**Hand-over after the visit to the hospital group's infusion nurses**

They need a sterile, single-use IV extension set with an inline filter. It goes between a pump, syringe or drip and the patient's catheter. They expect to use 1,000,000 a year.

**Filtering.** It must hold back particles down to 1.2 µm, on at least 3.5 cm² of filter. Air in the line must neither reach the patient nor stop the flow, with nobody attending to it. They also want to change the filter while the line stays on the catheter.

**On the arm.** The filter is taped to the forearm, at least 100 mm from the patient end.
- Filter with its ports and caps: 35 mm wide and 15 mm thick at most
- Whole set, capped and laid straight: 200 mm at most
- Mass: 10 g at most
- Liquid to fill it: 1 mL at most

**Loads.** Line pressure reaches 2.5 bar, and the filter must survive three times that. Locked connections hold a 35 N pull, the line 15 N. One gloved hand must stop the flow, with 20 N or less. Connecting the catheter must not twist the line.

**Connections.** ISO 80369-7 luer locks at both ends:
- cones with 6% taper, 7.5 mm long or more from tip or mouth, rounding and lead-in included
- tips 3.925 to 4.027 mm, mouths 4.243 to 4.343 mm
- female lugs 7.8 mm across
- two-start thread, 2.5 mm pitch, crest 7.0 mm, root 8.1 mm at most
- tip at least 2.1 mm ahead of its lock

**Supply.** Each set is pouched and sterilised with ethylene oxide, caps on. Nurses fill it with the patient end still covered.

**Cost.** Aim for €1.10 ex works.

**Our side.** We mould and extrude plastics and assemble in a clean room. Our moulds can't form a thread pitch above 0.3 of the thread's diameter, and on a luer cone we hold a band of about 0.075 mm.

The designer's answer:

**What the arm and the pump ask**

Three times 2.5 bar is 0.75 MPa. On a round housing sealed at Ø28 that pushes the halves apart with 0.75 × 616 mm² = 462 N, so the filter is a small pressure vessel. It must also stay thin enough to tape down. The connections see 35 N and the line 15 N.

**Letting air out of a wet filter**

A wetted 1.2 µm membrane stops air by capillary force, up to about 4 × 0.072 / 1.2 µm = 2.4 bar in clean water. Real pores hold less, and so does any pore wetted by a drug that lowers the surface tension. Below what the membrane really holds the patient is protected, but a bubble then covers it and stops the flow. A bubble trap of 0.5 mL would bring the set to about 1.3 mL, over the limit. So a second, water-repelling membrane faces the first across the incoming liquid. Air passes it and leaves through two holes in the lid; water can't wet it and stays in.

The lid is taped against the skin, where a closed outer ring would seal those holes. Six gaps through the ring and seven through the rim around it, 2 mm wide and 0.4 mm deep, let the air out sideways. However the round lid is turned at the weld, one gap in the ring meets one in the rim over at least 0.9 mm. The gaps stop short of the weld.

Both membranes are bought die-cut: hydrophilic PES, 1.2 µm, and oil-repellent PTFE on polyester, 0.02 µm. Alcohol from a wipe would wet plain PTFE, and the vent would then leak.

**Both ports on one half**

Ports on the two faces of a disc would need 7.5 mm of cone on each side of an 8 mm housing. That makes 23 mm against the 15 allowed, so the ports lie in line at the edge. One port on each half would put luer tooling in both moulds and make the halves need lining up at the weld. The body therefore carries both ports and the lid is a plain round disc, which the cost aim favours.

Liquid must then get past the membrane to its far face. The membrane is a D, 26.8 mm across with a flat 11.7 mm from its centre, and a slot beside the flat drops liquid into a room 0.75 mm deep. Two steps key the flat so that the membrane can't cover the slot. The filtered side rests on 14 ribs, 0.8 mm wide at 1.65 mm pitch. Thirteen channels between them run to a curved collector and a riser to the outlet. The filter face inside the seal is 4.3 cm².

**Flat plates under 462 N**

Body and lid are clear impact-modified acrylic, so bubbles can be seen. The lid is 3 mm thick, and 2.8 mm where air channels are sunk under the vent. With a freely turning edge its middle sees 1.26 × 0.75 × (14/2.8)² = 24 MPa, and the edge of a vent hole about 45 MPa, which is the low end of this acrylic's strength. The welded rim holds the edge and lowers both. A 2 mm lid, 1.8 mm under the vent, would reach 57 MPa in its middle before counting the holes. The body's panel is 2.3 mm thick over the channels and on the same basis sees 1.26 × 0.75 × (13.55/2.3)² = 33 MPa. A millimetre more on both plates would add about 1.5 g and break the mass limit.

An ultrasonic shear joint closes the housing. The lid's side is 0.15 mm oversize all round and melts into the rim over 2 mm of depth: 462 / (2π × 14 × 2) = 2.6 MPa of shear. Solvent could run to the membranes. A shut trap between weld and ledge keeps flash out of the liquid.

**Cones that seal, threads that only pull**

Tips are nominally 3.96 mm and mouths 4.30 mm. They wedge about 6 mm deep, and between 4.4 and 6.8 mm over our moulding bands. The female cones are 7.8 mm deep or more, so no tip bottoms first.

A 2.5 mm pitch at our limit of 0.3 needs a diameter of 8.33 mm. The thread's root therefore opens from 8.0 mm at its floor to 8.35 mm at its mouth. The root only clears the lugs; the flanks pull.

**A line that stays while the filter changes**

The filter's outlet is a male lock that screws onto a hub on the tube, so the filter comes off and the line stays. The tube is plasticised PVC, Ø2.7 with a 1.2 mm bore and about 85 mm free. A 2.5 mm bore would hold 0.49 mL instead of 0.11 and take the set past 1 mL.

Hub and male luer are clear ABS, which solvent bonds to PVC. Their sockets narrow from 2.8 to 2.62 mm over 7 mm, so the wet tube wedges. At 15 N the bond sees 15 / (π × 2.7 × 7) = 0.25 MPa.

**Locking without twisting**

After the catheter's lugs meet the thread, the cone still has 2.8 mm to go. At 5 mm a turn that is about 200°, which a fixed lock would put into the line. So a separate collar turns on the male luer. Its closed flange pulls on a Ø6.2 ridge. Six spring fingers snap into a neck behind, and on unscrewing they push on a shoulder and jack the cone out. Their strain in assembly is about 1.5 × 1 × 0.3 / 3.4² = 3.9%, too much for ABS, so the collar is polycarbonate.

**Stopping the flow with a thumb**

A roller clamp needs a housing and a wheel. Nobody asked for fine control, so a one-piece polypropylene slide serves the cost aim better. Its 1.1 mm slot squeezes the tube's two walls, 1.5 mm together, by 27%. The stroke is 11.5 mm.

**One tight cap, one that breathes**

The polypropylene inlet cap seals with a luer plug. The LDPE outlet cap grips the cone on three lands, with small notches on opposite sides in turn. Gas and priming air pass; dirt has no straight way in.

**Moulds and assembly**

At a million a year the eight plastic fittings are injection moulded and the tube is extruded. Unscrewing cores form the three lock threads. The cones are shaped with no parting line across them.

1. Heat seal the vent membrane in the lid and the filter membrane in the body; weld and leak test.
2. Snap the collar on the male luer from its tube end.
3. Bond the tube in the hub, thread on the clamp, then bond the male luer. The clamp's eye is closed, so it can't go on later.
4. Screw the filter to the hub, fit the caps, pouch and sterilise.

**Check against the brief**

The finer filter membrane, alcohol-proof body and lid, and smaller thread root asked for below aren't in the model that follows; all three hold up its release.

- **Filter:** met; 1.2 µm and 4.3 cm² inside the seal, counting what lies on the ribs.
- **Air:** missed, as 2.5 bar can push a bubble through a membrane that holds 2.4 at best and in practice less. It needs a finer one with a bubble point above 2.5 bar in the drugs used; its flow, and whether fat emulsions still pass, have to be tested. The rest is to be tested, above all on hard syringe pushes that reach 2.5 bar across the membrane, and with the lid taped flat on the skin, which could bulge onto the vent holes or into the gaps. Flash from the weld could also close the gaps where ring and rim meet, and the tape could cover them.
- **Filter change:** met; the filter unscrews from the hub, which stays on the tube.
- **Width and thickness:** met; 31.7 mm, and 13.3 mm over the inlet cap's ribs.
- **Length:** met; 181 mm capped, with 128 mm from the filter's rim to the patient tip.
- **Mass:** met; about 9 g.
- **Fill:** met; room 0.34, channels 0.15, tube 0.11 and connectors 0.17 make about 0.8 mL.
- **Pressure:** 2.5 bar met, at a third of the stresses above; the set is rated at 3.1 bar. 7.5 bar is to be tested. The vent holes and the corners of the flash trap are the weak places, the latter estimated at 44 MPa very locally.
- **35 N on the locks:** met by calculation. The lugs overlap the thread by 0.4 mm: 35 / (2 × 3 × 0.4) = 15 MPa, where clear ABS yields at about 40. At the patient's end the ridge shears at 35 / (π × 4.8 × 0.8) = 2.9 MPa, and the collar's flange bends at about 10 MPa.
- **15 N on the line:** bonds to be tested.
- **No twist:** met, with the male luer held while the collar turns.
- **Stopping the flow:** to be tested; the push is estimated at 12 N.
- **ISO 80369-7:** cones and lugs met, the shortest cone being 7.6 mm against 7.5. Over our bands tips are 3.925 to 4.000 mm and mouths 4.243 to 4.315, inside the limits. The thread's two starts, 2.5 mm pitch and 7.0 mm crest are as asked. Tip projection met with little to spare: 2.5 mm at the patient's end and 2.2 at the filter, against 2.1. The thread root is missed: 8.35 mm at the mouth against 8.1. It needs a tool from a luer specialist.
- **Sterilising and filling with caps on:** to be tested.
- **€1.10:** not costed; parts, membranes and assembly have to be priced before release. The plain lid and one-piece clamp serve it.

One trade-off and one danger remain. The inlet cap's lip stops only about 0.3 mm short of the housing, so its plug must not be moulded thin. Alcohol crazes acrylic, so the filter must not be wiped with it, yet nurses wipe ports before connecting. Body and lid need a clear plastic that withstands alcohol; strength, welds and cost have to be worked out again.

design.py (build123d, millimetres) builds the pieces and their assembly, and ends with product, the parts list, where each made piece names the folder of its shop programs. Its other words: bodies: what moves as one, the first standing still; joins: how the copies of a body hold; joints: a tree, each at 0 in the pose drawn; holds_by: the pair that keeps a setting, or hand, or load; lifted: off the floor for this move; flexible: thin and springy; order: each copy with the way it comes from, and how far; show: about six seconds of the product at work; stands: false if it is held, hung or bolted down; comes_out: pulls right out; tube: a soft hose that may be pinched shut; bends: pressed aside as the other moves; yearly: how many are made in a year; spec: the ratings, loads, sizes and flows of such a product; lead: screwed in along its way; tolerances: datums, sizes and fits that matter, by piece.

FILE: design.py
"""IV extension set: a vented round filter, a short line with a slide clamp, luer locks and two caps."""
from math import copysign, radians, sqrt, tan

from build123d import *


DRAFT = 1
SLOPE = tan(radians(DRAFT))
EDGE_R = 0.3

# Luer lock, ISO 594 / ISO 80369-7
TAPER, TIP_D, MOUTH_D = 0.06, 3.96, 4.3
TIP_BAND, MOUTH_BAND = [-0.035, 0.04], [-0.057, 0.015]  # the closest limits that moulding holds, inside ISO 80369-7 for semi-rigid plastics
CONE_L, FEMALE_DEPTH, CONE_EDGE_R = 8.4, 7.8, 0.2
SEATED = 6  # at this depth the cones wedge 0.02 tight, which is the seal; 4.4 to 6.8 over those bands
ENTRY_L, ENTRY_W = 0.5, 0.25  # lead-in of the female mouths
LUG_D, LUG_W, LUG_T = 7.8, 3, 1.2
LUG_ROOT_R, LUG_FLANK = 3, 25  # the bearing flank is the thread's
THREAD_D, PITCH, STARTS = 8, 2.5, 2  # right hand, crests 7 across, formed by unscrewing cores; drawn plain at the root
THREAD_MOUTH_D = 8.35  # the root only clears the lugs; it is drafted out to the least core that forms this pitch
LEAD = STARTS * PITCH
FIRST_THREAD = 3.2  # so far a cone enters before the lugs meet the thread, which then draws it home
LOCK_TURN = (SEATED - FIRST_THREAD) / LEAD * 360
BORE_D, TIP_BORE_D = 1.6, 1.8

# Filter body: X along the ports, Z from their axis
RIM_R, RIM_WALL = 15.85, 1.2
RIM_TOP, PANEL_Z, LAND_Z = 0.5, -0.4, -3.3
POCKET_R, POCKET_FLAT, COLLECTOR_X = 12, -10.2, -2.6
POCKET_DEPTH = 0.6
RIBS, RIB_PITCH, RIB_W, RIB_END_R, RIB_END_X = 14, 1.65, 0.8, 10.8, 10.4
INLET_D, INLET_END = 5.9, -10.7
INLET_X, INLET_FLOOR, INLET_MOUTH_D = -21.4, -11.8, 6.5
DROP_X, DROP_L, DROP_W = -12.4, 1, 2.6  # slot past the membrane's flat
DUCT_D, DUCT_X, DUCT_ROUND = 3.7, 9.4, 1.2
RISER_D, RISER_X = 1.5, 11.2
LOCK_D, LOCK_BACK, LOCK_FLOOR, LOCK_FACE = 10.4, 14.2, 16.2, 22.4
RIM_MID, OUTLET_TIP = RIM_R - RIM_WALL / 2, LOCK_FLOOR + CONE_L

# Membranes, and the room that holds them
MEMBRANE_R, MEMBRANE_FLAT, MEMBRANE_CORNER, VENT_D, VENT_OPEN_D = 13.4, -11.7, 4, 15, 10.4
NOTCH_ANGLE, NOTCH_R, NOTCH_DEPTH = 112, 20, 0.3
MEMBRANE_T, VENT_T = 0.15, 0.1
SEAT_PLAY, ROOM_DEPTH = 0.15, 0.75  # the room's wall centres the filter membrane
KEY_H, KEY_GAP = 0.4, 4  # a step each side of the drop keys its flat
ROOM_R, LEDGE_Z = MEMBRANE_R + SEAT_PLAY, LAND_Z - ROOM_DEPTH

# Lid: Z from its inner face, which lands on the body's ledge
LID_T, LID_RING_H, LID_RING_R = 3, 0.6, 12.2  # the ring takes the welding horn, and keeps vents and gate off the skin
WELD_R, WELD_TIGHT = 14, 0.15  # ultrasonic shear joint between the lid's side and the rim's bore
TRAP_W, TRAP_H, PILOT_R, PILOT_H = 0.3, 0.8, 14.4, 0.5  # flash traps: a shut one inside the weld, an open one outside
VENT_HOLE_D, VENT_HOLE_R = 1, 4.4  # two holes, clear of the lid's middle, which bends most
VENT_DEPTH, SPOKES, SPOKE_W, SPOKE_R = 0.2, 8, 0.7, 1.2
GAP_L, GAP_W, GAP_H = 5, 2, 0.4  # gaps through ring and rim let the air out along the skin, and stop short of the weld
LID_GAPS, RIM_GAPS = 6, 7  # unequal, so that some always meet, however the lid is turned
LID_H = LID_T + LID_RING_H

# Inlet cap: Z from its closed end
CAP_D, CAP_L, CAP_FACE_X = 10.2, 8.5, -16.1
CAP_RIBS, CAP_RIB_R, CAP_RIB_W, CAP_RIB_L = 4, 5.65, 2, 6.5
CAP_END, PLUG_END, PLUG_CORE_D = 1.2, 0.8, (3.15, 2.7)  # the plug is a luer cone, no thinner than TIP_D at its tip
PLUG_L = CAP_L + INLET_X + SEATED - CAP_FACE_X

# Tube and its sockets
TUBE_D = 2.7
TUBE_BORE = 1.2
SOCKET_D, SOCKET_FLOOR_D, SOCKET_DEPTH, LEAD_IN = 2.8, 2.62, 7, 0.3  # tapered, so that the wet tube wedges in it
SOCKET_OUT_D = 4.6
CURVES = [(12, 41), (20, 81), (28, 44), (64, 24)]

# Hub: Z from its mouth
HUB_L, HUB_SHOULDER, HUB_X = 19.8, 0.6, OUTLET_TIP - SEATED
HUB_STEPS = [(6.2, 6, 8.7), (5.2, 5.1, 11.5), (SOCKET_OUT_D + 0.15, SOCKET_OUT_D, HUB_L)]  # diameters from and to, end

# Male luer: Z from its tip. Swivel collar: Z from its face
MALE_L, BARREL_D = 20.4, SOCKET_OUT_D + 0.2
RIDGE_D, RIDGE_Z = 6.2, (7.6, 8.4)  # it takes the pull of the collar's flange
COLLAR_Z, COLLAR_L, COLLAR_D, COLLAR_ROUND = 2.6, 9.6, (10.5, 10.9), 0.5
COLLAR_PLAY, FLANGE_T, SKIRT_BORE = 0.1, 1, 8.6
FINGERS, FINGER_L, FINGER_T, SLIT_W = 6, 3.4, 1, 1  # they spring over the barrel, and drop into the neck
CATCH = 0.3  # their tips butt on the barrel's shoulder, which jacks the cone out on unscrewing
FLANGE_Z = RIDGE_Z[1] + COLLAR_PLAY - COLLAR_Z
FINGER_Z = (FLANGE_Z + FLANGE_T, FLANGE_Z + FLANGE_T + FINGER_L)
FINGER_R = (BARREL_D / 2 + COLLAR_PLAY, BARREL_D / 2 - CATCH)
NECK_Z = COLLAR_Z + FINGER_Z[1] + COLLAR_PLAY
GRIPS, GRIP_W, GRIP_Z, GRIP_R = 8, 2.3, (1.3, 8), (5.6, 5.8)

# Outlet cap: Z from its mouth
SLEEVE_L, SLEEVE_D, SLEEVE_ROUND, SLEEVE_ON = 18, (6.6, 5.3), 0.8, 5.3
SLEEVE_RIBS, SLEEVE_RIB_R, SLEEVE_RIB_W, SLEEVE_RIB_L = 5, 3.2, 1, 16.8
SLEEVE_END, SLEEVE_TIGHT = 1.1, 0.03
MAZE_DEPTH, MAZE_W, GALLERIES = 0.1, 0.8, (1.5, 3.3)  # a tortuous vent: gas goes half round the cone in each gallery
BAFFLES, BAFFLE_GAP, BEADS, BEAD_W = (7.5, 9.9), (-0.3, 1.2), (11.6, 14), 1
BEAD_H = 0.2  # low enough to strip off the core pin

# Slide clamp: X from its nose, Z from the middle of the plate
CLAMP_L, CLAMP_T = 25.4, 2.8
CLAMP_W = 7.5
NOSE_L, NOSE_CURVES = 5.5, [(9, 25), (3, 155)]
TAB_L, TAB_H, TAB_ROUND = 3.1, 1.4, 0.5
RECESS_W, RECESS_X, RECESS_END, RECESS_ROUND = 4.2, 2.2, 21.5, 1.9
EYE_W, EYE_X, THROAT_X, WEB_T = 2.55, 5.1, (8.5, 12.5), 1.3  # the eye grips the open tube lightly
SLOT_W, SLOT_END = 1.1, 20.5  # it squeezes the tube's two walls by 27%
STROKE = 11.5  # until the slot's end meets the tube

AXIS_Z, LINE_ANGLE, CAP_TURN = LID_H - LEDGE_Z, 14, 16
CLAMP_FROM_END, CLAMP_ON_X = 11, 6.4
CLAMP_ANGLE, CLAMP_PITCH, CLAMP_ROLL = -29, 4.5, 15


def male_r(length):
    """Radius of a male cone, so far from its tip."""
    return (TIP_D + TAPER * length) / 2


def female_r(depth):
    """Radius of a female cone, so far from its mouth."""
    return (MOUTH_D - TAPER * depth) / 2


def female(depth):
    """Half section of a female cone, as (radius, depth), from that depth out to its lead-in."""
    return [(female_r(depth), depth), (female_r(ENTRY_L), ENTRY_L), (female_r(0) + ENTRY_W, 0)]


def socket(end):
    """Half section of a tube socket, from its mouth at that end down to the bore."""
    r, floor = SOCKET_D / 2, end - SOCKET_DEPTH
    return [(r + LEAD_IN, end), (r, end - LEAD_IN), (SOCKET_FLOOR_D / 2, floor), (BORE_D / 2, floor)]


def corners(sketch, *points):
    return [sketch.vertices().sort_by_distance(p)[0] for p in points]


def make_lugs():
    """The two lugs of a female luer lock."""
    with BuildPart() as lugs:
        with BuildSketch(Plane.XZ):
            crest = LUG_T - (LUG_D / 2 - LUG_ROOT_R) * tan(radians(LUG_FLANK))
            Polygon((0, 0), (LUG_D / 2, 0), (LUG_D / 2, crest), (LUG_ROOT_R, LUG_T), (0, LUG_T), align=None)
        revolve(axis=Axis.Z)
        Box(LUG_W, 2 * LUG_D, LUG_D, mode=Mode.INTERSECT)
    return lugs.part


def make_grip_ribs(profile, count, width, wide_end):
    """Ribs round Z with that half section, drafted from their wide end."""
    with BuildPart() as ribs:
        with BuildSketch(Plane.XZ):
            Polygon(*profile, align=None)
        revolve(axis=Axis.Z)
        with BuildSketch(wide_end):
            with PolarLocations(profile[0][0] + 0.5, count):
                Rectangle(2, width)
        extrude(amount=max(z for _, z in profile) + 1, taper=DRAFT, mode=Mode.INTERSECT)
    return ribs.part


def make_duct(end, d):
    """A round-topped duct on the filter's panel, from its rounded end out to the rim."""
    with BuildPart() as duct:
        with BuildSketch(Plane.YZ.offset(end)):
            Circle(d / 2)
            Rectangle(d, -LAND_Z, align=(Align.CENTER, Align.MAX))
        extrude(amount=copysign(RIM_MID, end) - end)
        fillet(duct.faces().sort_by_distance((0, 0, 0))[0].edges().sort_by(Axis.Z)[1:], DUCT_ROUND)
    return duct.part


def make_filter_body():
    foot, inner = LEDGE_Z - LID_H, RIM_R - RIM_WALL
    with BuildPart() as body:
        with BuildSketch(Plane.XZ) as dish:
            top = [(RIM_R - RIM_TOP * SLOPE, RIM_TOP), (inner, RIM_TOP), (inner - 0.2, PANEL_Z)]
            Polygon((0, foot), (RIM_R + foot * SLOPE, foot), (RIM_R, 0), *top, (0, PANEL_Z), align=None)
            fillet(corners(dish, *top, (RIM_R, foot)), EDGE_R)
        revolve(axis=Axis.Z)

        # Inlet: female luer lock
        add(make_duct(INLET_END, INLET_D))
        with BuildSketch():
            Polygon((INLET_X, 0), (-inner, 0), (-inner, INLET_D / 2 + 0.1), (INLET_X, INLET_MOUTH_D / 2), align=None)
        revolve(axis=Axis.X)
        add(make_lugs().moved(Pos(INLET_X, 0, 0) * Rot(0, 90, 0)))

        # Outlet: male luer lock with a fixed collar
        add(make_duct(DUCT_X, DUCT_D))
        with BuildSketch() as outlet:
            tip, root = (OUTLET_TIP, male_r(0)), [(LOCK_FLOOR, male_r(CONE_L)), (LOCK_FLOOR, THREAD_D / 2)]
            shell = [(LOCK_FACE, LOCK_D / 2), (LOCK_BACK, LOCK_D / 2)]
            Polygon((LOCK_BACK, 0), (OUTLET_TIP, 0), tip, *root, (LOCK_FACE, THREAD_MOUTH_D / 2), *shell, align=None)
            fillet(corners(outlet, *root, *shell), EDGE_R)
            fillet(corners(outlet, tip), CONE_EDGE_R)
        revolve(axis=Axis.X)

        # Room of the membrane with its key, the ledge, and the bore in which the lid is welded
        with BuildSketch(Plane.XZ) as seat:
            root, step = (WELD_R, LEDGE_Z), foot + PILOT_H
            pilot = [(WELD_R + (LEDGE_Z - step) * SLOPE, step), (PILOT_R, step), (PILOT_R + PILOT_H * SLOPE, foot)]
            Polygon((0, LAND_Z), (ROOM_R, LAND_Z), (ROOM_R + ROOM_DEPTH * SLOPE, LEDGE_Z), root, *pilot, (0, foot), align=None)
            fillet(corners(seat, root), TRAP_W)
        revolve(axis=Axis.Z, mode=Mode.SUBTRACT)
        with BuildSketch(Plane.XY.offset(LAND_Z)):
            Circle(WELD_R)
            split(bisect_by=Plane.YZ.offset(MEMBRANE_FLAT - SEAT_PLAY), keep=Keep.BOTTOM)
            Rectangle(2 * RIM_R, KEY_GAP, mode=Mode.SUBTRACT)
        extrude(amount=KEY_H, dir=(0, 0, -1))

        # Gaps through the rim's foot, for air from the vent
        with BuildSketch(Plane.XY.offset(foot)):
            with PolarLocations(WELD_R, RIM_GAPS):
                Rectangle(GAP_L, GAP_W)
        extrude(amount=GAP_H, taper=DRAFT, mode=Mode.SUBTRACT)

        # Channels and collector, between the ribs that carry the membrane
        with BuildSketch(Plane.XY.offset(LAND_Z)):
            for x, width in ((POCKET_FLAT, (RIBS - 1) * RIB_PITCH), (COLLECTOR_X, 3 * POCKET_R)):
                with Locations((x, 0)):
                    Rectangle(2 * POCKET_R, width, align=(Align.MIN, Align.CENTER))
            Circle(POCKET_R, mode=Mode.INTERSECT)
            rows = [(k - (RIBS - 1) / 2) * RIB_PITCH for k in range(RIBS)]
            with Locations([(min(sqrt(RIB_END_R**2 - y**2), RIB_END_X), y) for y in rows]):
                SlotOverall(3 * POCKET_R, RIB_W, align=(Align.MAX, Align.CENTER), mode=Mode.SUBTRACT)
        extrude(amount=POCKET_DEPTH, mode=Mode.SUBTRACT)

        # Bores of the ports; a drop to the room under the membrane, a riser from the collector
        with BuildSketch():
            Polygon((INLET_X, 0), (INLET_FLOOR, 0), *[(INLET_X + depth, r) for r, depth in female(INLET_FLOOR - INLET_X)], align=None)
            Polygon((RISER_X, 0), (OUTLET_TIP, 0), (OUTLET_TIP, TIP_BORE_D / 2), (RISER_X, BORE_D / 2), align=None)
        revolve(axis=Axis.X, mode=Mode.SUBTRACT)
        with BuildSketch(Plane.XY.offset(LAND_Z)):
            with Locations((DROP_X, 0)):
                SlotOverall(DROP_W, DROP_L, rotation=90)
            with Locations((RISER_X, 0)):
                Circle(RISER_D / 2)
        extrude(amount=-LAND_Z, taper=DRAFT, mode=Mode.SUBTRACT)
    return body.part


def make_filter_lid():
    """As moulded: its side is drawn into the body's bore by what melts in welding."""
    side, nose = WELD_R + WELD_TIGHT, WELD_R - TRAP_W
    with BuildPart() as lid:
        with BuildSketch(Plane.XZ) as section:
            trap = [(side + TRAP_H * SLOPE, -TRAP_H - TRAP_W), (nose + TRAP_H * SLOPE, -TRAP_H), (nose, 0)]
            ring = [(LID_RING_R - LID_RING_H, -LID_T), (LID_RING_R, -LID_H)]
            Polygon((0, 0), (0, -LID_T), *ring, (side + LID_H * SLOPE, -LID_H), *trap, align=None)
            fillet(corners(section, *ring, trap[1]), EDGE_R)
        revolve(axis=Axis.Z)

        # Air runs to the two holes between spokes that carry the vent membrane
        with BuildSketch():
            Circle(VENT_OPEN_D / 2)
            with PolarLocations(SPOKE_R, SPOKES, start_angle=180 / SPOKES):
                SlotOverall(VENT_OPEN_D / 2, SPOKE_W, align=(Align.MIN, Align.CENTER), mode=Mode.SUBTRACT)
        extrude(amount=-VENT_DEPTH, mode=Mode.SUBTRACT)
        with BuildSketch(Plane.XY.offset(-LID_T)):
            with PolarLocations(VENT_HOLE_R, 2):
                Circle(VENT_HOLE_D / 2)
        extrude(amount=LID_T, taper=-DRAFT, mode=Mode.SUBTRACT)

        # Gaps through the ring, so that the skin can't seal it
        with BuildSketch(Plane.XY.offset(-LID_H)):
            with PolarLocations(WELD_R, LID_GAPS):
                Rectangle(GAP_L, GAP_W)
        extrude(amount=GAP_H, taper=DRAFT, mode=Mode.SUBTRACT)
    return lid.part


def make_filter_membrane():
    """Die-cut, with a flat that leaves the inlet's drop open."""
    with BuildPart() as membrane:
        with BuildSketch() as outline:
            Circle(MEMBRANE_R)
            split(bisect_by=Plane.YZ.offset(MEMBRANE_FLAT))
            fillet(outline.vertices().group_by(Axis.X)[0], MEMBRANE_CORNER)
            with Locations(Rot(0, 0, NOTCH_ANGLE), Rot(0, 0, -NOTCH_ANGLE)):
                with Locations((MEMBRANE_R - NOTCH_DEPTH + NOTCH_R, 0)):
                    Circle(NOTCH_R, mode=Mode.SUBTRACT)
        extrude(amount=-MEMBRANE_T)
    return membrane.part


def make_vent_membrane():
    with BuildPart() as membrane:
        with BuildSketch():
            Circle(VENT_D / 2)
        extrude(amount=VENT_T)
    return membrane.part


def make_inlet_cap():
    r, hollow = CAP_D / 2, PLUG_L - PLUG_END
    with BuildPart() as cap:
        with BuildSketch(Plane.XZ) as cup:
            lip, tip = (r - CAP_L * SLOPE, CAP_L), (male_r(0), PLUG_L)
            root = [(THREAD_D / 2, CAP_END), (male_r(PLUG_L - CAP_END), CAP_END)]
            core = [(0, hollow), (PLUG_CORE_D[1] / 2, hollow), (PLUG_CORE_D[0] / 2, 0)]
            Polygon((r, 0), lip, (THREAD_MOUTH_D / 2, CAP_L), *root, tip, (0, PLUG_L), *core, align=None)
            fillet(corners(cup, lip, tip, *root, core[1]), EDGE_R)
        revolve(axis=Axis.Z)
        rib = [(r - 0.5, 0), (CAP_RIB_R, 0), (CAP_RIB_R - CAP_RIB_L * SLOPE, CAP_RIB_L), (r - 0.5, CAP_RIB_L + 1.4)]
        add(make_grip_ribs(rib, CAP_RIBS, CAP_RIB_W, Plane.XY))
    return cap.part


def make_hub():
    """Female luer lock with a tube socket."""
    outside, start = [], 0
    for first, last, end in HUB_STEPS:
        outside += [(first / 2, start), (last / 2, end)]
        start = end + HUB_SHOULDER
    with BuildPart() as hub:
        with BuildSketch(Plane.XZ) as barrel:
            Polygon((0, 0), *outside, (0, HUB_L), align=None)
            fillet(corners(barrel, *outside[1:]), EDGE_R)
        revolve(axis=Axis.Z)
        add(make_lugs())
        with BuildSketch(Plane.XZ):
            funnel = (TIP_BORE_D / 2, HUB_L - SOCKET_DEPTH - 1)
            Polygon((0, 0), (0, HUB_L), *socket(HUB_L), funnel, *female(FEMALE_DEPTH), align=None)
        revolve(axis=Axis.Z, mode=Mode.SUBTRACT)
    return hub.part


def tube_path():
    """The tube's centre line, from the floor of the hub's socket."""
    with BuildLine() as path:
        run = Line((0, 0), (SOCKET_DEPTH, 0))
        for radius, angle in CURVES:
            run = JernArc(run @ 1, run % 1, radius, angle)
        Line(run @ 1, run @ 1 + (run % 1) * SOCKET_DEPTH)
    return path.wire()


def make_tube():
    path = tube_path()
    with BuildPart() as tube:
        with BuildSketch(Plane.YZ):
            Circle(TUBE_D / 2)
            Circle(TUBE_BORE / 2, mode=Mode.SUBTRACT)
        sweep(path=path)
    return tube.part


def make_male_luer():
    """The collar turns on a journal behind the ridge, and its fingers lie in the tapered neck."""
    with BuildPart() as luer:
        with BuildSketch(Plane.XZ) as section:
            tip, root, end = (male_r(0), 0), (male_r(RIDGE_Z[0]), RIDGE_Z[0]), (SOCKET_OUT_D / 2, MALE_L)
            ridge = [(RIDGE_D / 2, z) for z in RIDGE_Z]
            journal = [(BARREL_D / 2, RIDGE_Z[1]), (BARREL_D / 2, COLLAR_Z + FINGER_Z[0] - COLLAR_PLAY)]
            shoulder = [(FINGER_R[1] - COLLAR_PLAY, NECK_Z), (BARREL_D / 2, NECK_Z)]
            Polygon((TIP_BORE_D / 2, 0), tip, root, *ridge, *journal, *shoulder, end, *socket(MALE_L), align=None)
            fillet(corners(section, tip, ridge[0]), CONE_EDGE_R)
            fillet(corners(section, end), EDGE_R)
        revolve(axis=Axis.Z)
    return luer.part


def make_collar():
    """A nut with a closed flange, and behind this a cone of spring fingers inside the skirt."""
    front, back = (d / 2 for d in COLLAR_D)
    with BuildPart() as collar:
        with BuildSketch(Plane.XZ) as nut:
            heel, root = (back - (COLLAR_L - GRIP_Z[1]) * SLOPE, COLLAR_L), (THREAD_D / 2, FLANGE_Z)
            skirt = [(SKIRT_BORE / 2 + (COLLAR_L - FINGER_Z[0]) * SLOPE, COLLAR_L), (SKIRT_BORE / 2, FINGER_Z[0])]
            inside = list(zip(FINGER_R, FINGER_Z))
            outside = [(r + FINGER_T, z) for r, z in inside]
            bore = (FINGER_R[0] + FLANGE_T * SLOPE, FLANGE_Z)
            Polygon((THREAD_MOUTH_D / 2, 0), (front, 0), (back, GRIP_Z[1]), heel, *skirt, *outside, *inside[::-1], bore, root, align=None)
            fillet(corners(nut, heel), COLLAR_ROUND)
            fillet(corners(nut, root, skirt[1], outside[0]), EDGE_R)
        revolve(axis=Axis.Z)
        rib = [(front - 0.4, GRIP_Z[0] - 0.8), *zip(GRIP_R, GRIP_Z), (front - 0.4, GRIP_Z[1])]
        add(make_grip_ribs(rib, GRIPS, GRIP_W, Plane.YX.offset(-GRIP_Z[1])))
        with BuildSketch(Plane.YZ) as gap:
            with Locations((0, FINGER_Z[0])):
                Trapezoid(SLIT_W, 2 * FINGER_L, 90 + DRAFT, align=(Align.CENTER, Align.MIN))
            fillet(gap.vertices().group_by(Axis.Y)[0], EDGE_R)
        slit = extrude(amount=FINGER_R[0] + FINGER_T + EDGE_R, mode=Mode.PRIVATE)
        with PolarLocations(0, FINGERS):
            add(slit, mode=Mode.SUBTRACT)
    return collar.part


def sleeve_r(depth):
    """Radius of the outlet cap's bore, so far from its mouth."""
    return male_r(SLEEVE_ON - depth) - SLEEVE_TIGHT / 2


def make_sleeve_ring(start, end, height):
    """A ring on the outlet cap's bore, with sloped flanks: a bead if its height is negative, else a groove."""
    crest = [(sleeve_r(z) + height, z) for z in (start + abs(height), end - abs(height))]
    with BuildPart() as ring:
        with BuildSketch(Plane.XZ):
            Polygon((sleeve_r(start) - height, start - abs(height)), *crest, (sleeve_r(end) - height, end + abs(height)), align=None)
        revolve(axis=Axis.Z)
    return ring.part


def make_outlet_cap():
    depth, inside = SLEEVE_L - SLEEVE_END, SLEEVE_D[1] / 2 - 0.2
    with BuildPart() as cap:
        with BuildSketch(Plane.XZ) as sleeve:
            end, floor = (SLEEVE_D[1] / 2, SLEEVE_L), (sleeve_r(depth), depth)
            mouth = [(sleeve_r(ENTRY_L), ENTRY_L), (sleeve_r(0) + ENTRY_W, 0)]
            Polygon(*mouth, (SLEEVE_D[0] / 2, 0), end, (0, SLEEVE_L), (0, depth), floor, align=None)
            fillet(corners(sleeve, end), SLEEVE_ROUND)
            fillet(corners(sleeve, floor), EDGE_R)
        revolve(axis=Axis.Z)
        rib = [(inside, 0), (SLEEVE_RIB_R, 0), (SLEEVE_RIB_R - SLEEVE_RIB_L * SLOPE, SLEEVE_RIB_L), (inside, SLEEVE_RIB_L + 0.5)]
        add(make_grip_ribs(rib, SLEEVE_RIBS, SLEEVE_RIB_W, Plane.XY))

        # Vent: ring galleries, and one notch across each land, on opposite sides in turn.
        # The last runs on into the baffle's gap, past the cone's deepest seat
        in_gap = Pos(sum(BAFFLE_GAP) / 2, 0, 0)
        for z in GALLERIES:
            add(make_sleeve_ring(z, z + MAZE_W, MAZE_DEPTH), mode=Mode.SUBTRACT)
        turns = [0, *(z + MAZE_W / 2 for z in GALLERIES), BAFFLES[0]]
        for k, (start, stop) in enumerate(zip(turns, turns[1:])):
            side = in_gap * Rot(0, 0, 90 + 180 * k) * Box(SLEEVE_L, MAZE_W, 2 * SLEEVE_L, align=(Align.MIN, Align.CENTER, Align.CENTER), mode=Mode.PRIVATE)
            add(make_sleeve_ring(start, stop, MAZE_DEPTH) & side, mode=Mode.SUBTRACT)

        # Beyond the cone's tip: broken baffles, then two beads
        gap = in_gap * Box(BAFFLE_GAP[1] - BAFFLE_GAP[0], SLEEVE_L, 2 * SLEEVE_L, mode=Mode.PRIVATE)
        for z in BAFFLES + BEADS:
            bead = make_sleeve_ring(z - BEAD_W / 2, z + BEAD_W / 2, -BEAD_H)
            add(bead - gap if z in BAFFLES else bead)
    return cap.part


def make_slide_clamp():
    half, face = CLAMP_W / 2, Plane.XY.offset(CLAMP_T / 2)
    with BuildPart() as clamp:
        with BuildSketch(face):
            with BuildLine():
                nose = JernArc((NOSE_L, half), (-1, 0), *NOSE_CURVES[0])
                step = JernArc(nose @ 1, nose % 1, *NOSE_CURVES[1]) @ 1
                Polyline(step, (step.X, -half), (CLAMP_L, -half), (CLAMP_L, half), nose @ 0)
            make_face()
        extrude(amount=CLAMP_T, dir=(0, 0, -1))
        draft(clamp.faces() - clamp.faces().filter_by(Axis.Z), face, -DRAFT)

        # Thumb tab
        with BuildSketch(face):
            with Locations((CLAMP_L - TAB_L / 2, 0)):
                Rectangle(TAB_L, CLAMP_W)
        extrude(amount=TAB_H, taper=DRAFT)
        fillet(clamp.edges().group_by(Axis.Z)[-1], TAB_ROUND)

        # Eye, throat and pinching slot, in a thin web between two stiff arms
        with BuildSketch():
            jaw = [(EYE_X, EYE_W / 2), (THROAT_X[0], EYE_W / 2), (THROAT_X[1], SLOT_W / 2), (SLOT_END - SLOT_W / 2, SLOT_W / 2)]
            Polygon(*[(x, -y) for x, y in jaw], *jaw[::-1], align=None)
            with Locations((EYE_X, 0)):
                Circle(EYE_W / 2)
            with Locations((SLOT_END - SLOT_W / 2, 0)):
                Circle(SLOT_W / 2)
        extrude(amount=CLAMP_T, both=True, mode=Mode.SUBTRACT)
        for side in (Plane.XY, Plane.XY.rotated((180, 0, 0))):
            with BuildSketch(side.offset(WEB_T / 2)):
                with Locations((RECESS_END, 0)):
                    RectangleRounded(RECESS_END - RECESS_X, RECESS_W, RECESS_ROUND, align=(Align.MAX, Align.CENTER))
            extrude(amount=CLAMP_T, mode=Mode.SUBTRACT)
        webs = clamp.faces().filter_by(Axis.Z).filter_by_position(Axis.Z, -WEB_T / 2 - 0.1, WEB_T / 2 + 0.1)
        fillet([edge for web in webs for edge in web.inner_wires()[0].edges()], EDGE_R)  # round jaws don't cut the tube
    return clamp.part


ALONG, AGAINST = Rot(0, 90, 0), Rot(0, -90, 0)
FILTER = Pos(0, 0, AXIS_Z) * Rot(0, 0, LINE_ANGLE)
INLET_CAP = FILTER * Pos(CAP_FACE_X - CAP_L, 0, 0) * ALONG * Rot(0, 0, CAP_TURN)
HUB = FILTER * Pos(HUB_X, 0, 0) * ALONG * Rot(0, 0, 90)
TUBE = FILTER * Pos(HUB_X + HUB_L - SOCKET_DEPTH, 0, 0)
LINE = tube_path().moved(TUBE)
MALE = Pos(LINE @ 1) * Rot(0, 0, LINE_ANGLE + sum(a for _, a in CURVES)) * Pos(MALE_L - SOCKET_DEPTH, 0, 0) * AGAINST
COLLAR = MALE * Pos(0, 0, COLLAR_Z)
OUTLET_CAP = MALE * Pos(0, 0, SLEEVE_ON) * Rot(180, 0, -90)
CROSSING = LINE @ (1 - (SOCKET_DEPTH + CLAMP_FROM_END) / LINE.length)
CLAMP = Pos(CROSSING) * Rot(0, 0, CLAMP_ANGLE) * Rot(0, CLAMP_PITCH, 0) * Rot(90 + CLAMP_ROLL, 0, 0) * Pos(-CLAMP_ON_X, 0, 0)

if __name__ == "__main__":
    assembly = Compound(children=[
        FILTER * make_filter_body(),  # Filter body-1
        FILTER * Pos(0, 0, LEDGE_Z) * make_filter_lid(),  # Filter lid-1
        FILTER * Pos(0, 0, LAND_Z) * make_filter_membrane(),  # Filter membrane-1
        FILTER * Pos(0, 0, LEDGE_Z) * make_vent_membrane(),  # Vent membrane-1
        INLET_CAP * make_inlet_cap(),  # Inlet cap-1
        HUB * make_hub(),  # Hub-1
        TUBE * make_tube(),  # Tube-1
        CLAMP * make_slide_clamp(),  # Slide clamp-1
        MALE * make_male_luer(),  # Male luer-1
        COLLAR * make_collar(),  # Collar-1
        OUTLET_CAP * make_outlet_cap(),  # Outlet cap-1
    ])


def at(place, x=0, y=0, z=0):
    return list((place * Pos(x, y, z)).position)


def way(place, x=0, y=0, z=0):
    return list((place * Pos(x, y, z)).position - place.position)


def lock_thread(start, end):
    return [{"male": False, "d": THREAD_MOUTH_D, "pitch": PITCH, "starts": STARTS, "from": start, "to": end}]


def male_limits(x=0, z=0):
    """Limits of a male cone, at that place on its axis, half a seat from the tip."""
    return {"at": [x, male_r(SEATED / 2), z], "size": TIP_BAND}


def female_limits(x=0, z=0):
    """Limits of a female cone, at that place on its axis, half a seat from the mouth."""
    return {"at": [x, female_r(SEATED / 2), z], "size": MOUTH_BAND}


THREADS = {
    "Filter body": lock_thread([LOCK_FACE, 0, 0], [LOCK_FLOOR + EDGE_R, 0, 0]),
    "Inlet cap": lock_thread([0, 0, CAP_L], [0, 0, CAP_END + EDGE_R]),
    "Collar": lock_thread([0, 0, 0], [0, 0, FLANGE_Z - EDGE_R]),
}
BACK, OUT, UP, DOWN = way(FILTER, x=-1), way(MALE, z=-1), [0, 0, 1], [0, 0, -1]
AMBER, NATURAL = "#f29100 clear plastic", "translucent white plastic"
WORKING_BAR, GRAMS = 3.1, 9
PINCH = [["Slide clamp-1", "Tube-1"]]

product = {
    "name": "IV extension set with inline filter",
    "yearly": 1000000,
    "pieces": {
        "Filter body": {"folder": "filter_body", "material": "acrylic", "finish": "clear", "threads": THREADS["Filter body"]},
        "Filter lid": {"folder": "filter_lid", "material": "acrylic", "finish": "clear"},  # both halves impact-modified
        "Filter membrane": {"bought": "porous hydrophilic PES filter membrane, 1.2 um, 0.15 thick, die-cut to a D: 26.8 across, flat 11.7 from the centre, two notches",
                            "material": "PES", "finish": "white plastic", "grams": 0.03},
        "Vent membrane": {"bought": "porous hydrophobic and oil-repellent PTFE vent membrane on polyester, 0.02 um, disc 15 x 0.1", "material": "PTFE", "finish": "white plastic", "grams": 0.01},
        "Inlet cap": {"folder": "inlet_cap", "material": "PP medical", "finish": NATURAL, "threads": THREADS["Inlet cap"]},
        "Hub": {"folder": "hub", "material": "ABS", "finish": AMBER},  # the clear medical grade, MABS
        "Tube": {"folder": "tube", "material": "PVC", "finish": "clear", "flexible": True, "tube": TUBE_D},  # plasticised, Shore A 80, extruded straight
        "Slide clamp": {"folder": "slide_clamp", "material": "PP medical", "finish": "white plastic"},
        "Male luer": {"folder": "male_luer", "material": "ABS", "finish": AMBER},  # MABS
        "Collar": {"folder": "collar", "material": "PC", "finish": AMBER, "threads": THREADS["Collar"]},
        "Outlet cap": {"folder": "outlet_cap", "material": "LDPE", "finish": NATURAL},
    },
    "bodies": {
        "line": ["Hub-1", "Tube-1", "Male luer-1"],
        "filter": ["Filter body-1", "Filter lid-1", "Filter membrane-1", "Vent membrane-1"],
        "inlet cap": ["Inlet cap-1"],
        "clamp": ["Slide clamp-1"],
        "collar": ["Collar-1"],
        "outlet cap": ["Outlet cap-1"],
    },
    "joins": [
        ["Filter lid-1", "Filter body-1", "weld"],  # ultrasonic; the shear joint is drawn unmelted
        ["Filter membrane-1", "Filter body-1", "weld"],  # heat seal: the acrylic melts into the pores
        ["Vent membrane-1", "Filter lid-1", "weld"],  # heat seal
        ["Tube-1", "Hub-1", "glue"],  # solvent bond
        ["Tube-1", "Male luer-1", "glue"],  # solvent bond
        ["Collar-1", "Male luer-1", "snap"],  # its fingers snap into the neck, where it still turns
    ],
    "joints": [
        {"name": "filter lock", "type": "screw", "on": "line", "moves": "filter", "at": at(HUB), "axis": BACK, "pitch": LEAD,
         "range": [0, 540], "comes_out": True, "lifted": True, "holds_by": ["Filter body-1", "Hub-1"]},
        {"name": "inlet cap", "type": "screw", "on": "filter", "moves": "inlet cap", "at": at(INLET_CAP), "axis": BACK, "pitch": LEAD,
         "range": [0, 720], "comes_out": True, "holds_by": ["Inlet cap-1", "Filter body-1"]},
        # The open clamp also slides along the tube and swivels on it; only its working stroke is a joint
        {"name": "clamp", "type": "slide", "on": "line", "moves": "clamp", "at": list(CROSSING), "axis": way(CLAMP, x=-1),
         "range": [0, STROKE], "holds_by": PINCH[0]},
        {"name": "collar", "type": "hinge", "on": "line", "moves": "collar", "at": at(COLLAR), "axis": OUT},
        {"name": "outlet cap", "type": "slide", "on": "line", "moves": "outlet cap", "at": at(OUTLET_CAP), "axis": OUT,
         "range": [0, 10], "comes_out": True, "holds_by": ["Outlet cap-1", "Male luer-1"]},
    ],
    "bends": [["Tube-1", "Slide clamp-1"]],  # the jaws flatten the tube rather than bend it aside
    "order": [
        {"put": ["Tube-1"]},
        {"put": ["Hub-1"], "from": BACK, "travel": 10},
        {"put": ["Slide clamp-1"], "path": [list(LINE @ (1 - SOCKET_DEPTH / LINE.length) - CROSSING), way(MALE, z=-16)]},
        {"group": "connector", "steps": [{"put": ["Male luer-1"]}, {"put": ["Collar-1"], "from": way(MALE, z=1), "travel": 20}]},
        {"put": ["@connector"], "from": OUT, "travel": 10},
        {"group": "lid", "steps": [{"put": ["Filter lid-1"]}, {"put": ["Vent membrane-1"], "from": UP, "travel": 5}]},
        {"group": "filter", "steps": [{"put": ["Filter body-1"]}, {"put": ["Filter membrane-1"], "from": DOWN, "travel": 5},
                                      {"put": ["@lid"], "from": DOWN, "travel": 5}]},
        {"put": ["@filter"], "from": BACK, "travel": 10, "lead": LEAD, "at": at(HUB)},
        {"put": ["Inlet cap-1"], "from": BACK, "travel": 10, "lead": LEAD, "at": at(INLET_CAP)},
        {"put": ["Outlet cap-1"], "from": OUT, "travel": 10},
    ],
    "show": [
        {"move": {"inlet cap": 720}, "seconds": 1.5},
        {"move": {"clamp": STROKE}, "seconds": 1},
        {"move": {"outlet cap": 10}, "seconds": 1},
        {"move": {"collar": LOCK_TURN}, "seconds": 1.5},
        {"move": {"clamp": 0}, "seconds": 1},
    ],
    "tolerances": {
        "Filter body": {"features": [male_limits(x=OUTLET_TIP - SEATED / 2), female_limits(x=INLET_X + SEATED / 2)]},
        "Hub": {"features": [female_limits(z=SEATED / 2)]},
        "Male luer": {"features": [male_limits(z=SEATED / 2)]},
    },
    "stands": False,
    "spec": {
        "mates": [["Filter body-1", "luer female lock"], ["Filter body-1", "luer male lock"],
                  ["Hub-1", "luer female lock"], ["Male luer-1", "luer male lock"]],
        "wetted": ["Filter body-1", "Filter lid-1", "Filter membrane-1", "Vent membrane-1", "Hub-1", "Tube-1", "Male luer-1", "Outlet cap-1"],
        "meets": ["water"], "range_c": [5, 40], "bar": WORKING_BAR, "grams": GRAMS,
        "flows": [{"of": "water", "bar": WORKING_BAR, "in": at(FILTER, x=-14), "out": at(MALE, z=1),
                   "open": {"clamp": 0}, "shut": {"clamp": STROKE}}],
        "loads": [{"in": "Filter body-1", "bar": WORKING_BAR}, {"in": "Filter lid-1", "bar": WORKING_BAR},
                  {"on": "Male luer-1", "newtons": 15, "way": OUT, "at": at(MALE, z=MALE_L)},
                  {"on": "Collar-1", "newtons": 35, "way": OUT, "at": at(COLLAR)},
                  {"joint": "filter lock", "newton_metres": 0.15},
                  {"joint": "clamp", "newtons": 30}],
        "acts": [
            {"act": "lift", "mate": "bench", "grip": "Filter body-1", "at": at(FILTER, y=RIM_R, z=LAND_Z),
             "by": ["weight"], "curve": [[0, GRAMS / 100], [50, GRAMS / 100]], "source": "worked"},
            {"act": "luer lock, tighten the middle joint", "joint": "filter lock", "from": 45, "to": 0, "grip": "Filter body-1",
             "at": at(FILTER, y=RIM_R, z=LAND_Z), "hold": "Hub-1", "by": [["Filter body-1", "Hub-1"]],
             "curve": [[45, 3], [25, 5], [12, 50], [0, 100]], "source": "worked"},
            {"act": "luer lock, unscrew the inlet cap", "joint": "inlet cap", "from": 0, "to": 480, "grip": "Inlet cap-1",
             "at": at(INLET_CAP, x=CAP_RIB_R, z=CAP_RIB_L / 2), "hold": "Filter body-1", "by": [["Inlet cap-1", "Filter body-1"]],
             "curve": [[0, 60], [12, 30], [25, 3], [380, 2], [480, 0]], "source": "worked"},
            {"act": "luer lock, connect the supply", "mate": "luer male lock", "grip": "Filter body-1", "at": at(FILTER, y=RIM_R, z=LAND_Z),
             "by": ["cones wedging", "lugs in the thread"], "curve": [[0, 2], [260, 5], [285, 100]], "source": "usual for a luer lock"},
            {"act": "slide the clamp shut", "joint": "clamp", "from": 0, "to": STROKE, "grip": "Slide clamp-1",
             "at": at(CLAMP, x=CLAMP_L, z=TAB_H / 2), "hold": "Tube-1", "by": PINCH,
             "curve": [[0, 0.6], [1.5, 0.8], [4, 4], [7, 12], [8.5, 10], [STROKE, 10]], "source": "worked"},
            {"act": "pull the outlet cap off", "joint": "outlet cap", "from": 0, "to": 8, "grip": "Outlet cap-1",
             "at": at(OUTLET_CAP, x=SLEEVE_RIB_R, z=SLEEVE_L / 2), "hold": "Male luer-1", "by": [["Outlet cap-1", "Male luer-1"]],
             "curve": [[0, 7], [0.25, 3.5], [0.5, 0.1], [8, 0]], "source": "worked"},
            {"act": "push the cone into the catheter, until its lugs meet the thread", "mate": "luer female lock", "grip": "Male luer-1",
             "at": at(MALE, x=BARREL_D / 2, z=MALE_L - SOCKET_DEPTH / 2), "by": ["lugs on the thread"],
             "curve": [[0, 0], [FIRST_THREAD - 0.2, 0.2], [FIRST_THREAD, 3]], "source": "worked"},
            {"act": "luer lock, turn the collar to draw the cone home", "joint": "collar", "from": 0, "to": LOCK_TURN, "grip": "Collar-1",
             "at": at(COLLAR, x=GRIP_R[0], z=COLLAR_L / 2), "hold": "Male luer-1", "by": [["Collar-1", "Male luer-1"], "the catheter's lugs and cone"],
             "curve": [[0, 1], [LOCK_TURN - 25, 5], [LOCK_TURN, 120]], "source": "ISO 594 assembly torque"},
            {"act": "slide the clamp open", "joint": "clamp", "from": STROKE, "to": 0, "grip": "Slide clamp-1",
             "at": at(CLAMP), "hold": "Tube-1", "by": PINCH,
             "curve": [[STROKE, 11], [STROKE - 0.5, 10], [7, 9], [4, 1], [0, 0.6]], "source": "worked"},
            {"act": "luer lock, unscrew the collar, which jacks the cone out", "joint": "collar", "from": LOCK_TURN, "to": 0, "grip": "Collar-1",
             "at": at(COLLAR, x=GRIP_R[0], z=COLLAR_L / 2), "hold": "Male luer-1", "by": [["Collar-1", "Male luer-1"], "the catheter's lugs and cone"],
             "curve": [[LOCK_TURN, 60], [LOCK_TURN - 10, 3], [LOCK_TURN - 60, 3], [LOCK_TURN - 70, 50], [LOCK_TURN - 95, 2], [0, 1]], "source": "worked"},
        ],
    },
}
